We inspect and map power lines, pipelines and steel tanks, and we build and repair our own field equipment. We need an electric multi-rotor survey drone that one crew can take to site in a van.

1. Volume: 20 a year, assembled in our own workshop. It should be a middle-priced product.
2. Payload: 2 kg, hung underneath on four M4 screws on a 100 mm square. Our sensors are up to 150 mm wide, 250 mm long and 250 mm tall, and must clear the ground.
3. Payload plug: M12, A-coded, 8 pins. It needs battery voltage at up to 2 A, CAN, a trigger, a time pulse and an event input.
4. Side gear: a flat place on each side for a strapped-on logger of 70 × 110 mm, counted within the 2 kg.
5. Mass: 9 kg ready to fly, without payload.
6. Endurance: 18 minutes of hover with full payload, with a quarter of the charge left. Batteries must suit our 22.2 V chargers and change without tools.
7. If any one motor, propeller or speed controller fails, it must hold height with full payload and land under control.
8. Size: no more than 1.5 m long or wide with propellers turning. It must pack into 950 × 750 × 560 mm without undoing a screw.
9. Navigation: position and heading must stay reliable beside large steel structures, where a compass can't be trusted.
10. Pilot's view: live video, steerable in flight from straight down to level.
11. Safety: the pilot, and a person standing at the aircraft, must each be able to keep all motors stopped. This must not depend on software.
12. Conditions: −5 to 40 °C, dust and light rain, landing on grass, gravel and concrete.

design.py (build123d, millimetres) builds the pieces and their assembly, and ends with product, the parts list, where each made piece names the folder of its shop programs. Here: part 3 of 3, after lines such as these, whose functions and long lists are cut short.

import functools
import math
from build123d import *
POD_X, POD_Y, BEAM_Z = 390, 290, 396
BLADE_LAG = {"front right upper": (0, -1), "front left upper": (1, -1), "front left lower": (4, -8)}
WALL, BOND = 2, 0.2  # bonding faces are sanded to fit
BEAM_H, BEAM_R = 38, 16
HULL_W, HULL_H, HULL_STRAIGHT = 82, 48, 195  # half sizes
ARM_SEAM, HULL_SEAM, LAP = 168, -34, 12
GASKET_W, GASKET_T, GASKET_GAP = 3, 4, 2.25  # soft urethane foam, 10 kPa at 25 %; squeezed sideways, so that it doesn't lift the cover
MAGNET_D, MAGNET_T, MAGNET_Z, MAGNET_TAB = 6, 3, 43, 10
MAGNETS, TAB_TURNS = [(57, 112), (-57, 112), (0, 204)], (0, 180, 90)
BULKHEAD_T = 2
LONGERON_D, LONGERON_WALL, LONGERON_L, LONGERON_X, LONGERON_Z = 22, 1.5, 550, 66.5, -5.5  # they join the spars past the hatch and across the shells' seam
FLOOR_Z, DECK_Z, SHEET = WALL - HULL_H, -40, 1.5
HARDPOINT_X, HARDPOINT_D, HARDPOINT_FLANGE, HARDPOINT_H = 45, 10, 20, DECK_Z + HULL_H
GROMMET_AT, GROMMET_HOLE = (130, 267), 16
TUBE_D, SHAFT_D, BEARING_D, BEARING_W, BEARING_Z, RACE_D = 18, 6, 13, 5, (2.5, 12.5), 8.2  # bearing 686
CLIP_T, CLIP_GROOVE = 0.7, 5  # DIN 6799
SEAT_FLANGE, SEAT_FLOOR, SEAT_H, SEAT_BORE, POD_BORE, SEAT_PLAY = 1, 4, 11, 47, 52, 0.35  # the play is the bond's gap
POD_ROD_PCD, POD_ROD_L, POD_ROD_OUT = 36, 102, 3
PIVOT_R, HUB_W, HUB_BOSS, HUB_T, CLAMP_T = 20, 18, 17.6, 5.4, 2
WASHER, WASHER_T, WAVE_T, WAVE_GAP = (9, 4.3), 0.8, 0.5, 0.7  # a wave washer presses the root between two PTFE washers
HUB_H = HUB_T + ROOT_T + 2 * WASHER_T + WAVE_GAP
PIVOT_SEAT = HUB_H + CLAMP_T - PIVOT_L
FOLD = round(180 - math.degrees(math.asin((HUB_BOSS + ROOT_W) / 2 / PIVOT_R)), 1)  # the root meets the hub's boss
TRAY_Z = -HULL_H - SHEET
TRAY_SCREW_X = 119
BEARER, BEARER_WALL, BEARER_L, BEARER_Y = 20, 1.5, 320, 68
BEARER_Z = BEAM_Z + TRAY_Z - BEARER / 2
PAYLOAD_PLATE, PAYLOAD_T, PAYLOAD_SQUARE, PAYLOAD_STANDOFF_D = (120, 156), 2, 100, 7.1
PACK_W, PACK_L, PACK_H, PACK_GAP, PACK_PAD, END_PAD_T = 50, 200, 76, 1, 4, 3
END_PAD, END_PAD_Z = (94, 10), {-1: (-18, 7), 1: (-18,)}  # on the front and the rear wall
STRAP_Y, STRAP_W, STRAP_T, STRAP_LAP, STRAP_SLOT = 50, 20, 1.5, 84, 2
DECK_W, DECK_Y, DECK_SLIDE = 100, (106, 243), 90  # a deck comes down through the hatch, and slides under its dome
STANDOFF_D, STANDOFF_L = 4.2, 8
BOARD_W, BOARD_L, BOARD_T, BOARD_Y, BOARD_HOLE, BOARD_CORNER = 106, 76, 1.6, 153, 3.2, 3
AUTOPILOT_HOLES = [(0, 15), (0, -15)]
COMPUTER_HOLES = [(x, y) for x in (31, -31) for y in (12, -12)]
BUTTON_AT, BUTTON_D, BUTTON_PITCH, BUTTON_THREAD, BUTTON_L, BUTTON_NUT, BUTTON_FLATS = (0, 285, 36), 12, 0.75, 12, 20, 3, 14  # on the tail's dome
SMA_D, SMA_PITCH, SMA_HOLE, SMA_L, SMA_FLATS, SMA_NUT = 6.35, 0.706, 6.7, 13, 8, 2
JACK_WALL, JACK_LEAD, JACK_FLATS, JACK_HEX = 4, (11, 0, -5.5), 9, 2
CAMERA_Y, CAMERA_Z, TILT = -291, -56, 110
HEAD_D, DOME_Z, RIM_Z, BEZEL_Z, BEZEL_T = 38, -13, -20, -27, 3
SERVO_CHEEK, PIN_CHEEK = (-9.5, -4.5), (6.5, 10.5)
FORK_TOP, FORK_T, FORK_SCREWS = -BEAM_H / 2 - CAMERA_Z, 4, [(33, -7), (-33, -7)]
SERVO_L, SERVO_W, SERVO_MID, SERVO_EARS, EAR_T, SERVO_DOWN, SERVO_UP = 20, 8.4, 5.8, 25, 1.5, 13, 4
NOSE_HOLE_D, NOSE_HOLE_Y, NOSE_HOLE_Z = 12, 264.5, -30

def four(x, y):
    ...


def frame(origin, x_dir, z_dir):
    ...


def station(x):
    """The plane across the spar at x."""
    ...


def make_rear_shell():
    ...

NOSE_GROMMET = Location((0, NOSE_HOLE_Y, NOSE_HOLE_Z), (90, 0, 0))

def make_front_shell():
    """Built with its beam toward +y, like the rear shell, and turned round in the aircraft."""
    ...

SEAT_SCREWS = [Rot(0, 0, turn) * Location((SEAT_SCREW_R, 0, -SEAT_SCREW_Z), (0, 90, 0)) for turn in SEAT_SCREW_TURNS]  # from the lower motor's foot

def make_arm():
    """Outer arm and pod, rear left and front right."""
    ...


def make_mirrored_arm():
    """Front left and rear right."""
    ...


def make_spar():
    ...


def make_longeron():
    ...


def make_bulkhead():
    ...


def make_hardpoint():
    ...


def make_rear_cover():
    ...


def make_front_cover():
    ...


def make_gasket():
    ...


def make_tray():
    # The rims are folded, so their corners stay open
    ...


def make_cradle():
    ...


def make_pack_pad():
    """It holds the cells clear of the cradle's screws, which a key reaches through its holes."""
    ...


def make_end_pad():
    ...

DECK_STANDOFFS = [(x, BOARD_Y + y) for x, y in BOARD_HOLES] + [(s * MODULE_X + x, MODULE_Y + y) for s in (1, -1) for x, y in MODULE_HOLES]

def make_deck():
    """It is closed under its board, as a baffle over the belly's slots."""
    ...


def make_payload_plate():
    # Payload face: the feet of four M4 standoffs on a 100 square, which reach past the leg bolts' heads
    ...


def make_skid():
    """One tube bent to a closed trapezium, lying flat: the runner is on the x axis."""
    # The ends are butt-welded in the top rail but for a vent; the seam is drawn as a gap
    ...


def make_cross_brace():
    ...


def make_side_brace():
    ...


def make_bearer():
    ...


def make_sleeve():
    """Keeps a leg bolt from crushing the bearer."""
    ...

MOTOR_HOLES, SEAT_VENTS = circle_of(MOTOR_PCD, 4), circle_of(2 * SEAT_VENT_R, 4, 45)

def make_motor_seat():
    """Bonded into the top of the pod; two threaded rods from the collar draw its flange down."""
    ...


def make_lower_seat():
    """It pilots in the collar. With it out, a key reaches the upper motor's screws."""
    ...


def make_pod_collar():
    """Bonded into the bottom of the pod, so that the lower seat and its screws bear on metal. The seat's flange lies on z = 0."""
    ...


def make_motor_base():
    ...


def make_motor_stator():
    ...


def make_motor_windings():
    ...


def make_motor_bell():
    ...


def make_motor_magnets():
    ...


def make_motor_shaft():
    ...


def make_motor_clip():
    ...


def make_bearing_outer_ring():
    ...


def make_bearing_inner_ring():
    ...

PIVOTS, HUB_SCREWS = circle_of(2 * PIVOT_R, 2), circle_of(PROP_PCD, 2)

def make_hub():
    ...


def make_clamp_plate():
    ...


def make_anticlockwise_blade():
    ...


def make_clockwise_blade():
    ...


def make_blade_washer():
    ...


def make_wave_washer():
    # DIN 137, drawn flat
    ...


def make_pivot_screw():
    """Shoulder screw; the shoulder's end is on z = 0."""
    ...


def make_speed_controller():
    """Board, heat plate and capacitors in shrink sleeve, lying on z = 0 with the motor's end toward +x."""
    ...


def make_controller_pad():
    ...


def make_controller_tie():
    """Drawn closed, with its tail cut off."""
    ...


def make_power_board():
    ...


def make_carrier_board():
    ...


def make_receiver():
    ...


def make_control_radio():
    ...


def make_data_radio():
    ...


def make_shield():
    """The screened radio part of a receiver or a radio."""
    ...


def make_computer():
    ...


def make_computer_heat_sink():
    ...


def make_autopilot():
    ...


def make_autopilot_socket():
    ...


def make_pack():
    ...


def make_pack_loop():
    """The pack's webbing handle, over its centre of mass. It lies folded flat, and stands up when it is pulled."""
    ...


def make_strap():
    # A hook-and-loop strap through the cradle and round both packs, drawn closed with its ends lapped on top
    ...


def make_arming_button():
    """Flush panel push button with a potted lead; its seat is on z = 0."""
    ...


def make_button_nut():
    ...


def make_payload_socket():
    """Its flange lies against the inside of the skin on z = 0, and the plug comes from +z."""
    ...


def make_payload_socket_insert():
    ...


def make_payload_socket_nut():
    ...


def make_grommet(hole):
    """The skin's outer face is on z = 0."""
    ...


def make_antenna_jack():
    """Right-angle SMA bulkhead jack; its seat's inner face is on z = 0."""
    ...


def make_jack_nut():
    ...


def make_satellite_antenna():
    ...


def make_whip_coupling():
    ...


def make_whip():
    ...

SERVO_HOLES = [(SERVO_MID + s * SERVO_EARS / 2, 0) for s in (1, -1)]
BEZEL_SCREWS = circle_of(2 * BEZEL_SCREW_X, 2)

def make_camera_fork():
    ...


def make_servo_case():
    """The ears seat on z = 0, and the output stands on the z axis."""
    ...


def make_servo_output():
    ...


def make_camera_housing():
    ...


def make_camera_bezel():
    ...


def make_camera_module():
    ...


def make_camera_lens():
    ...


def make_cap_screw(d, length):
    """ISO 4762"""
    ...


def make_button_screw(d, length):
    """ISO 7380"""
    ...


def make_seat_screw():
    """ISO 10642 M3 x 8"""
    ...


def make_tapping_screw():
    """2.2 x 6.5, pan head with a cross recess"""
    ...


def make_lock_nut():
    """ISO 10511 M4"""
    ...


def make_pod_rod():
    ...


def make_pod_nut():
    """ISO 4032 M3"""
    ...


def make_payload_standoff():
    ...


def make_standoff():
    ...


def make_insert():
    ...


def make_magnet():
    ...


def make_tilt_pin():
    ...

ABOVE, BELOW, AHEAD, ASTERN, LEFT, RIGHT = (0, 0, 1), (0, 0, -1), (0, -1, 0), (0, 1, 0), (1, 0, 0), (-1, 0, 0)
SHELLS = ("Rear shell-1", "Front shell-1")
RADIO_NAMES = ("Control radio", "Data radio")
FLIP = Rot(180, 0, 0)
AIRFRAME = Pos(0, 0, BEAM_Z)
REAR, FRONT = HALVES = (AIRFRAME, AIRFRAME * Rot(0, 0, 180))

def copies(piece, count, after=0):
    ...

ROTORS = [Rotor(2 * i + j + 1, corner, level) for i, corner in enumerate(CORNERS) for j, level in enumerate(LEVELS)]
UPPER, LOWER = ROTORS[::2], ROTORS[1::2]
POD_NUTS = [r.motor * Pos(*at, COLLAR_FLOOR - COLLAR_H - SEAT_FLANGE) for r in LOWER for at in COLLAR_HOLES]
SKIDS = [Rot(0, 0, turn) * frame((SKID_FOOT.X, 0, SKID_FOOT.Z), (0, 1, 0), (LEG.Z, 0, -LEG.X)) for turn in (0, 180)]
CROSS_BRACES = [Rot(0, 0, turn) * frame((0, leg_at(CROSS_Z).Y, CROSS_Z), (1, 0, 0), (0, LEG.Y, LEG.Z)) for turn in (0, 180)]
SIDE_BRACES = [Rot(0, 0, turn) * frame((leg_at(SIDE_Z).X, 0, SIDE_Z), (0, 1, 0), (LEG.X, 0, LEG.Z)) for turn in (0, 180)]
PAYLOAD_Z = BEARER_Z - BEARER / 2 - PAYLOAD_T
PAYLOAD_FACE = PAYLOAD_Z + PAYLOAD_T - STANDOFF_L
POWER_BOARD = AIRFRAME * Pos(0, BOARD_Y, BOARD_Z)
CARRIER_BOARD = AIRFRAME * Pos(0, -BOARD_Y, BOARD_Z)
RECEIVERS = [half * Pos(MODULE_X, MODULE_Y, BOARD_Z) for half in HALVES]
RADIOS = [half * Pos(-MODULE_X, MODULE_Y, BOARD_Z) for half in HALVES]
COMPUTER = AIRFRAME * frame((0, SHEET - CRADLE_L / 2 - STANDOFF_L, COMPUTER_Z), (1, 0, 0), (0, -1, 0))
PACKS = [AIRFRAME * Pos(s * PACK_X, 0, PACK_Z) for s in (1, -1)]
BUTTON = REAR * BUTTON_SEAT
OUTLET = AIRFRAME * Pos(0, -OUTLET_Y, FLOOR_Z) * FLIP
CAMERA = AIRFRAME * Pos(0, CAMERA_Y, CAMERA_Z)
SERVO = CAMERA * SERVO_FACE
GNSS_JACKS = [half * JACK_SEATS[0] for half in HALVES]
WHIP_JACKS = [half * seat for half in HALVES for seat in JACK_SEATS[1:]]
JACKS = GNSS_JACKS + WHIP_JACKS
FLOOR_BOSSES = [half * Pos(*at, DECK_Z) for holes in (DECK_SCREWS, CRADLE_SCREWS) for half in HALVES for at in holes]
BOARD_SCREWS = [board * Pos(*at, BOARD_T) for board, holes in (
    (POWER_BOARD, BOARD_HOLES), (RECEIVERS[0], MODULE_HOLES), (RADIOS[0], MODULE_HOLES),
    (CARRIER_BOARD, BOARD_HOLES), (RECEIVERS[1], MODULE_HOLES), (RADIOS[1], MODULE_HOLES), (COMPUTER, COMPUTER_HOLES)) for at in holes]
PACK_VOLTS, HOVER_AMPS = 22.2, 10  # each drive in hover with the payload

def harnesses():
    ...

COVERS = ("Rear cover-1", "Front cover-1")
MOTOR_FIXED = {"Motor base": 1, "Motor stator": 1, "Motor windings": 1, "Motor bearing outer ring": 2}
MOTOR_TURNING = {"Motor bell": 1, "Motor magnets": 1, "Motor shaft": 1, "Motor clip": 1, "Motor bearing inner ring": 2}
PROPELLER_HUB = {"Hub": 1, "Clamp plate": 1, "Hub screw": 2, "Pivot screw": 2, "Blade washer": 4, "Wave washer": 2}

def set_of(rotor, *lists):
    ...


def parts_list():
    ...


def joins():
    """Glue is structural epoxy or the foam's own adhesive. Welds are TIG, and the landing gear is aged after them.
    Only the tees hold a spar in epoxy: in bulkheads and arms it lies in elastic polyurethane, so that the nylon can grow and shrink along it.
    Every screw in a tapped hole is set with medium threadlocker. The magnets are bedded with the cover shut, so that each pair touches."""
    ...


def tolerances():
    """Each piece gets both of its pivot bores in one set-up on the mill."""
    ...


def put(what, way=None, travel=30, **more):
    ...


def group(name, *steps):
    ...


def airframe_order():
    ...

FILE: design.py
def landing_gear_order():
    steps = [group(f"side frame {k}", put(f"Skid-{k}"), put(f"Side brace-{k}", path=[list(skid.y_axis.direction * -60), list(skid.z_axis.direction * 40)]))
             for k, skid in enumerate(SKIDS, 1)]
    return steps + [
        group("landing gear", put("@side frame 1"), put(copies("Cross brace", 2), RIGHT, 60), put("@side frame 2", RIGHT, 60), put(copies("Bearer", 2), ABOVE),
              put("Tray-1", ABOVE), put(copies("Tray screw", 4), ABOVE), put(copies("Lock nut", 4), BELOW)),
        put("@landing gear", BELOW, 60), put(copies("Sleeve", 4), BELOW),
        group("payload plate", put("Payload plate-1"), put(copies("Payload standoff", 4), ABOVE)), put("@payload plate", BELOW, 60), put(copies("Leg bolt", 4), BELOW, 40)]


def drive_order(r):
    motor, screws = set_of(r, MOTOR_FIXED, MOTOR_TURNING), r.share("Motor screw", 4)
    if r.up > 0:
        rods, nuts = (copies(piece, 2, 2 * (r.pod - 1)) for piece in ("Pod rod", "Pod nut"))
        steps = [group(f"{r.name} seat", put(f"Motor seat-{r.pod}"), put(rods, BELOW)), put(f"@{r.name} seat", ABOVE, 125),
                 put(f"Pod collar-{r.pod}", BELOW), put(nuts, BELOW), put(motor, ABOVE), put(screws, BELOW, 125)]
    else:
        steps = [group(f"{r.name} motor", put(motor), put(f"Lower seat-{r.pod}", ABOVE), put(screws, ABOVE)), put(f"@{r.name} motor", BELOW),
                 *[put(copy, (r.motor * screw).z_axis.direction, 15) for copy, screw in zip(copies("Seat screw", 3, 3 * (r.pod - 1)), SEAT_SCREWS)]]
    return steps + [put(r.copy("Controller pad"), r.pad.z_axis.direction), put(r.copy("Speed controller"), r.pad.z_axis.direction), put(r.copy("Controller tie"), in_place="tied")]


def propeller_order(r):
    out, washers = (0, 0, r.up), r.share("Blade washer", 4)
    return [group(f"{r.name} propeller", put(r.copy("Hub")), put(washers[::2], out), put(r.blade_copies(), out), put(washers[1::2], out),
                  put(r.share("Wave washer", 2), out), put(r.copy("Clamp plate"), out), put(r.share("Pivot screw", 2), out)),
            put(f"@{r.name} propeller", out), put(r.share("Hub screw", 2), out)]


def equipment_order():
    def deck(k, name, *boards):
        radio = RADIO_NAMES[k]
        return [group(name, put(f"Deck-{k + 1}"), put(copies("Standoff", 8, 8 * k), BELOW), *boards, put([f"Receiver-{k + 1}", f"Receiver shield-{k + 1}"], ABOVE),
                      put([f"{radio}-1", f"{radio} shield-1"], ABOVE), put(copies("Board screw", 8, 8 * k), ABOVE)),
                put(f"@{name}", path=[[0, 0, 2], [0, DECK_SLIDE * (2 * k - 1), 0], [0, 0, 110]]), put(copies("Deck screw", 4, 4 * k), ABOVE, 110)]

    return [group("carrier", put("Carrier board-1"), put("Autopilot socket-1", ABOVE), put("Autopilot-1", ABOVE), put(copies("Autopilot screw", 2), BELOW)),
            *deck(0, "rear deck", put("Power board-1", ABOVE)), *deck(1, "front deck", put("@carrier", ABOVE)),
            group("cradle", put("Cradle-1"), put(copies("Standoff", 4, 16), ASTERN), put(["Computer-1", "Computer heat sink-1"], AHEAD), put(copies("Board screw", 4, 16), AHEAD),
                  put(copies("End pad", 2), ASTERN), put("End pad-3", AHEAD), put("Pack pad-1", ABOVE), put(copies("Strap", 2), in_place="threaded")),
            put("@cradle", ABOVE, 110), put(copies("Deck screw", 4, 8), ABOVE, 110),
            group("camera head", put("Camera housing-1"), put(["Camera module-1", "Camera lens-1"], BELOW), put("Camera bezel-1", BELOW), put(copies("Tapping screw", 2, 2), BELOW)),
            group("camera", put("Camera fork-1"), put("@camera head", BELOW), put(["Servo case-1", "Servo output-1"], RIGHT), put(copies("Tapping screw", 2), RIGHT), put("Tilt pin-1", LEFT)),
            put("@camera", BELOW), put(copies("Fork screw", 2), BELOW)]


def closing_order():
    steps = [put(copies("Satellite antenna", 2), ABOVE)]
    steps += [put([f"Whip coupling-{k}", f"Whip-{k}"], jack.z_axis.direction) for k, jack in enumerate(WHIP_JACKS, 1)]
    steps += [put([f"Pack-{k}", f"Pack loop-{k}"], ABOVE, 110) for k in (1, 2)]  # the straps lie open over the coaming, and are then lapped
    return steps + [group("cover", put(COVERS[0]), put(COVERS[1], AHEAD), put(copies("Cover magnet", 6), BELOW), put("Gasket-1", BELOW)), put("@cover", ABOVE, 70)]


def show():
    def turns(count):
        return {r.name: 360 * count for r in ROTORS}

    def fold(angle):
        return {f"{r.name} blade {k}": s * angle for r in ROTORS for k, s in ((1, 1), (2, -1))}

    return [{"move": fold(75), "seconds": 0.8}, {"move": fold(0) | turns(0.5), "seconds": 1.2},
            {"move": turns(4) | {"camera tilt": TILT}, "seconds": 2, "steady": True}, {"move": turns(10) | {"camera tilt": 0}, "seconds": 2, "steady": True}]


if __name__ == "__main__":
    arm, mirrored_arm, spar, bulkhead, hardpoint, deck = make_arm(), make_mirrored_arm(), make_spar(), make_bulkhead(), make_hardpoint(), make_deck()
    skid, cross_brace, side_brace, bearer, sleeve = make_skid(), make_cross_brace(), make_side_brace(), make_bearer(), make_sleeve()
    seat, base, stator, windings, outer_ring = make_motor_seat(), make_motor_base(), make_motor_stator(), make_motor_windings(), make_bearing_outer_ring()
    bell, poles, shaft, clip, inner_ring = make_motor_bell(), make_motor_magnets(), make_motor_shaft(), make_motor_clip(), make_bearing_inner_ring()
    hub, clamp_plate, washer, pivot_screw = make_hub(), make_clamp_plate(), make_blade_washer(), make_pivot_screw()
    anticlockwise, clockwise, controller, controller_pad = make_anticlockwise_blade(), make_clockwise_blade(), make_speed_controller(), make_controller_pad()

    longeron, lower_seat, collar, controller_tie = make_longeron(), make_lower_seat(), make_pod_collar(), make_controller_tie()
    pack, pack_loop, strap, receiver, shield, grommet = make_pack(), make_pack_loop(), make_strap(), make_receiver(), make_shield(), make_grommet(GROMMET_HOLE)
    end_pad, jack, jack_nut, antenna, coupling, whip = make_end_pad(), make_antenna_jack(), make_jack_nut(), make_satellite_antenna(), make_whip_coupling(), make_whip()
    magnet, insert, standoff, payload_standoff, lock_nut = make_magnet(), make_insert(), make_standoff(), make_payload_standoff(), make_lock_nut()
    cap_screw, leg_bolt, seat_screw, tapping_screw = make_cap_screw(3, 8), make_cap_screw(4, 30), make_seat_screw(), make_tapping_screw()
    pod_rod, pod_nut, wave_washer = make_pod_rod(), make_pod_nut(), make_wave_washer()
    short_screw, hub_screw, tray_screw = make_button_screw(3, 5), make_button_screw(3, 18), make_button_screw(4, 10)

    assembly = Compound(children=[
        REAR * make_rear_shell(),  # Rear shell-1
        FRONT * make_front_shell(),  # Front shell-1
        REAR * arm,  # Rear left arm-1
        FRONT * arm,  # Front right arm-1
        REAR * mirrored_arm,  # Rear right arm-1
        FRONT * mirrored_arm,  # Front left arm-1
        REAR * make_rear_cover(),  # Rear cover-1
        FRONT * make_front_cover(),  # Front cover-1
        AIRFRAME * Pos(0, 0, HULL_H - GASKET_T) * make_gasket(),  # Gasket-1
        *[half * Pos(*at, MAGNET_Z - MAGNET_T) * magnet for half in HALVES for at in MAGNETS],  # Hatch magnet
        *[half * Pos(*at, MAGNET_Z) * magnet for half in HALVES for at in MAGNETS],  # Cover magnet
        *[half * Pos(0, POD_Y, 0) * spar for half in HALVES],  # Spar
        *[AIRFRAME * Location((s * LONGERON_X, 0, LONGERON_Z), 90) * longeron for s in (1, -1)],  # Longeron
        *[half * station(x).location * bulkhead for half in HALVES for x in (ARM_SEAM - LAP - BULKHEAD_T, LAP - ARM_SEAM)],  # Bulkhead
        *[AIRFRAME * Pos(*at, -HULL_H) * hardpoint for at in four(HARDPOINT_X, BEARER_Y)],  # Hardpoint
        *[place * insert for place in FLOOR_BOSSES + [CAMERA * Pos(*at, FORK_TOP) * FLIP for at in FORK_SCREWS]],  # Insert
        *[AIRFRAME * Pos(*at, -BEAM_H / 2) * grommet for at in four(*GROMMET_AT)],  # Grommet
        FRONT * NOSE_GROMMET * make_grommet(NOSE_HOLE_D),  # Nose grommet-1

        *[place * skid for place in SKIDS],  # Skid
        *[place * cross_brace for place in CROSS_BRACES],  # Cross brace
        *[place * side_brace for place in SIDE_BRACES],  # Side brace
        *[Pos(0, s * BEARER_Y, BEARER_Z) * bearer for s in (1, -1)],  # Bearer
        AIRFRAME * Pos(0, 0, TRAY_Z) * make_tray(),  # Tray-1
        *[AIRFRAME * Pos(*at, -HULL_H) * tray_screw for at in four(TRAY_SCREW_X, BEARER_Y)],  # Tray screw
        *[AIRFRAME * Pos(*at, TRAY_Z - BEARER_WALL) * FLIP * lock_nut for at in four(TRAY_SCREW_X, BEARER_Y)],  # Lock nut
        *[Pos(*at, PAYLOAD_Z + PAYLOAD_T) * sleeve for at in four(HARDPOINT_X, BEARER_Y)],  # Sleeve
        Pos(0, 0, PAYLOAD_Z) * make_payload_plate(),  # Payload plate-1
        *[Pos(*at, PAYLOAD_FACE) * payload_standoff for at in four(PAYLOAD_SQUARE / 2, PAYLOAD_SQUARE / 2)],  # Payload standoff
        *[Pos(*at, PAYLOAD_Z) * FLIP * leg_bolt for at in four(HARDPOINT_X, BEARER_Y)],  # Leg bolt

        *[r.motor * seat for r in UPPER],  # Motor seat
        *[r.motor * Pos(0, 0, -SEAT_FLANGE) * collar for r in LOWER],  # Pod collar
        *[place * Pos(0, 0, POD_ROD_OUT) * pod_rod for place in POD_NUTS],  # Pod rod
        *[place * pod_nut for place in POD_NUTS],  # Pod nut
        *[r.motor * lower_seat for r in LOWER],  # Lower seat
        *[r.motor * screw * seat_screw for r in LOWER for screw in SEAT_SCREWS],  # Seat screw
        *[r.motor * Pos(*at, -SEAT_FLOOR) * FLIP * cap_screw for r in ROTORS for at in MOTOR_HOLES],  # Motor screw
        *[r.motor * base for r in ROTORS],  # Motor base
        *[r.motor * stator for r in ROTORS],  # Motor stator
        *[r.motor * windings for r in ROTORS],  # Motor windings
        *[r.motor * Pos(0, 0, z) * outer_ring for r in ROTORS for z in BEARING_Z],  # Motor bearing outer ring
        *[r.bell * Pos(0, 0, z) * inner_ring for r in ROTORS for z in BEARING_Z],  # Motor bearing inner ring
        *[r.bell * bell for r in ROTORS],  # Motor bell
        *[r.bell * poles for r in ROTORS],  # Motor magnets
        *[r.bell * shaft for r in ROTORS],  # Motor shaft
        *[r.bell * Pos(0, 0, BEARING_Z[0] - CLIP_T) * clip for r in ROTORS],  # Motor clip
        *[r.hub * hub for r in ROTORS],  # Hub
        *[r.hub * Pos(0, 0, HUB_H) * clamp_plate for r in ROTORS],  # Clamp plate
        *[r.hub * Pos(*at, HUB_H + CLAMP_T) * hub_screw for r in ROTORS for at in HUB_SCREWS],  # Hub screw
        *[pivot * Pos(0, 0, PIVOT_SEAT) * pivot_screw for r in ROTORS for pivot in r.pivots],  # Pivot screw
        *[pivot * Pos(0, 0, z) * washer for r in ROTORS for pivot in r.pivots for z in (HUB_T, HUB_H - WAVE_GAP - WASHER_T)],  # Blade washer
        *[pivot * Pos(0, 0, HUB_H - WAVE_GAP) * wave_washer for r in ROTORS for pivot in r.pivots],  # Wave washer
        *[place * anticlockwise for r in ROTORS if r.spin > 0 for place in r.blades],  # Anticlockwise blade
        *[place * clockwise for r in ROTORS if r.spin < 0 for place in r.blades],  # Clockwise blade
        *[r.pad * controller_pad for r in ROTORS],  # Controller pad
        *[r.controller * controller for r in ROTORS],  # Speed controller
        *[r.pad * controller_tie for r in ROTORS],  # Controller tie

        AIRFRAME * Pos(0, 0, DECK_Z) * make_cradle(),  # Cradle-1
        AIRFRAME * Pos(0, 0, DECK_Z + SHEET) * make_pack_pad(),  # Pack pad-1
        *[AIRFRAME * frame((0, s * PACK_L / 2, z), LEFT, (0, s, 0)) * end_pad for s, heights in END_PAD_Z.items() for z in heights],  # End pad
        *[place * pack for place in PACKS],  # Pack
        *[place * pack_loop for place in PACKS],  # Pack loop
        *[AIRFRAME * Pos(0, s * STRAP_Y, DECK_Z) * strap for s in (1, -1)],  # Strap
        *[half * Pos(0, 0, DECK_Z) * deck for half in HALVES],  # Deck
        *[place * Pos(0, 0, SHEET) * short_screw for place in FLOOR_BOSSES],  # Deck screw
        *[half * Pos(*at, DECK_Z) * standoff for half in HALVES for at in DECK_STANDOFFS],  # Standoff
        *[COMPUTER * Pos(*at, -STANDOFF_L) * standoff for at in COMPUTER_HOLES],  # Standoff
        POWER_BOARD * make_power_board(),  # Power board-1
        CARRIER_BOARD * make_carrier_board(),  # Carrier board-1
        CARRIER_BOARD * Pos(0, 0, BOARD_T) * make_autopilot_socket(),  # Autopilot socket-1
        CARRIER_BOARD * Pos(0, 0, BOARD_T) * make_autopilot(),  # Autopilot-1
        *[CARRIER_BOARD * Pos(*at) * FLIP * short_screw for at in AUTOPILOT_HOLES],  # Autopilot screw
        *[place * receiver for place in RECEIVERS],  # Receiver
        *[place * shield for place in RECEIVERS],  # Receiver shield
        RADIOS[0] * make_control_radio(),  # Control radio-1
        RADIOS[0] * shield,  # Control radio shield-1
        RADIOS[1] * make_data_radio(),  # Data radio-1
        RADIOS[1] * shield,  # Data radio shield-1
        COMPUTER * make_computer(),  # Computer-1
        COMPUTER * make_computer_heat_sink(),  # Computer heat sink-1
        *[place * short_screw for place in BOARD_SCREWS],  # Board screw
        BUTTON * make_arming_button(),  # Arming button-1
        BUTTON * Pos(0, 0, -JACK_WALL - BUTTON_NUT) * make_button_nut(),  # Button nut-1
        OUTLET * make_payload_socket(),  # Payload socket-1
        OUTLET * make_payload_socket_insert(),  # Payload socket insert-1
        OUTLET * Pos(0, 0, WALL) * make_payload_socket_nut(),  # Payload socket nut-1

        *[place * jack for place in JACKS],  # Antenna jack
        *[place * Pos(0, 0, JACK_WALL) * jack_nut for place in JACKS],  # Jack nut
        *[place * Pos(0, 0, JACK_WALL) * antenna for place in GNSS_JACKS],  # Satellite antenna
        *[place * Pos(0, 0, JACK_WALL + SMA_NUT) * coupling for place in WHIP_JACKS],  # Whip coupling
        *[place * Pos(0, 0, JACK_WALL + SMA_NUT) * whip for place in WHIP_JACKS],  # Whip

        CAMERA * make_camera_fork(),  # Camera fork-1
        *[CAMERA * Pos(*at, FORK_TOP - FORK_T) * FLIP * cap_screw for at in FORK_SCREWS],  # Fork screw
        SERVO * make_servo_case(),  # Servo case-1
        SERVO * make_servo_output(),  # Servo output-1
        *[SERVO * Pos(*at, -EAR_T) * FLIP * tapping_screw for at in SERVO_HOLES],  # Tapping screw
        CAMERA * Location((PIN_CHEEK[1], 0, 0), (0, -90, 0)) * make_tilt_pin(),  # Tilt pin-1
        CAMERA * make_camera_housing(),  # Camera housing-1
        CAMERA * make_camera_module(),  # Camera module-1
        CAMERA * make_camera_lens(),  # Camera lens-1
        CAMERA * make_camera_bezel(),  # Camera bezel-1
        *[CAMERA * Pos(*at, BEZEL_Z - BEZEL_T / 2) * FLIP * tapping_screw for at in BEZEL_SCREWS],  # Tapping screw
    ])

    blades = [(r, f"{r.name} blade {k + 1}", r.blade_copies()[k], r.blades[k], r.share("Blade washer", 4)[2 * k]) for r in ROTORS for k in (0, 1)]
    product = {
        "name": "Coaxial eight-rotor survey drone",
        "yearly": 20,
        "pieces": parts_list(),
        "bodies": {"airframe": list(SHELLS),
                   **{r.name: set_of(r, MOTOR_TURNING, PROPELLER_HUB) for r in ROTORS},
                   **{name: [copy] for _, name, copy, _, _ in blades},
                   "camera": ["Camera housing-1", "Servo output-1", "Camera module-1", "Camera lens-1", "Camera bezel-1", *copies("Tapping screw", 2, 2)]},
        "joins": joins(),
        "tolerances": tolerances(),
        # A blade is held by friction on both PTFE washers, pressed by the wave washer; "holds_by" names the one next to the hub
        "joints": [*[{"name": r.name, "type": "hinge", "on": "airframe", "moves": r.name, "at": r.at, "axis": [0, 0, r.spin]} for r in ROTORS],
                   *[{"name": name, "type": "hinge", "on": r.name, "moves": name, "at": place.position, "axis": ABOVE, "range": [-FOLD - lag, FOLD - lag], "holds_by": [friction, copy]}
                     for (r, name, copy, place, friction), lag in zip(blades, [lag for r in ROTORS for lag in BLADE_LAG.get(r.name, (0, 0))])],
                   {"name": "camera tilt", "type": "hinge", "on": "airframe", "moves": "camera", "at": CAMERA.position, "axis": RIGHT, "range": [0, TILT]}],
        # 300 rpm/V gives 0.032 N m per ampere: 0.55 N m at 18 A and 0.8 at the controller's limit of 26 A. Hover with the payload takes 0.48.
        "drives": [*[{"joint": r.name, "by": [r.copy("Motor stator"), r.copy("Motor magnets")], "rated": 0.55, "peak": 0.8, "speed": 36000} for r in ROTORS],
                   {"joint": "camera tilt", "by": ["Servo case-1", "Servo output-1"], "rated": 0.035, "peak": 0.1, "speed": 60}],
        "tools": [{"on": "Payload plate-1", "at": [0, 0, PAYLOAD_FACE], "payload_kg": 2}],
        "balances": True,
        "carries": [{"on": ["Payload plate-1"], "newtons": 20}],
        "harnesses": harnesses(),
        "order": [*airframe_order(), *landing_gear_order(), *[step for r in ROTORS for step in drive_order(r)], *equipment_order(),
                  *[step for r in ROTORS for step in propeller_order(r)], *closing_order()],
        "show": show(),
        "spec": {"grams": 9000, "volts": PACK_VOLTS, "watts": 1780, "run_hours": 0.31, "mates": [["Payload plate-1", f"holes {PAYLOAD_SQUARE}"]],
                 "loads": [{"on": f"Motor seat-{r.pod}", "newtons": 54, "way": ABOVE} for r in ROTORS[::6]]},  # a pod's full thrust
    }
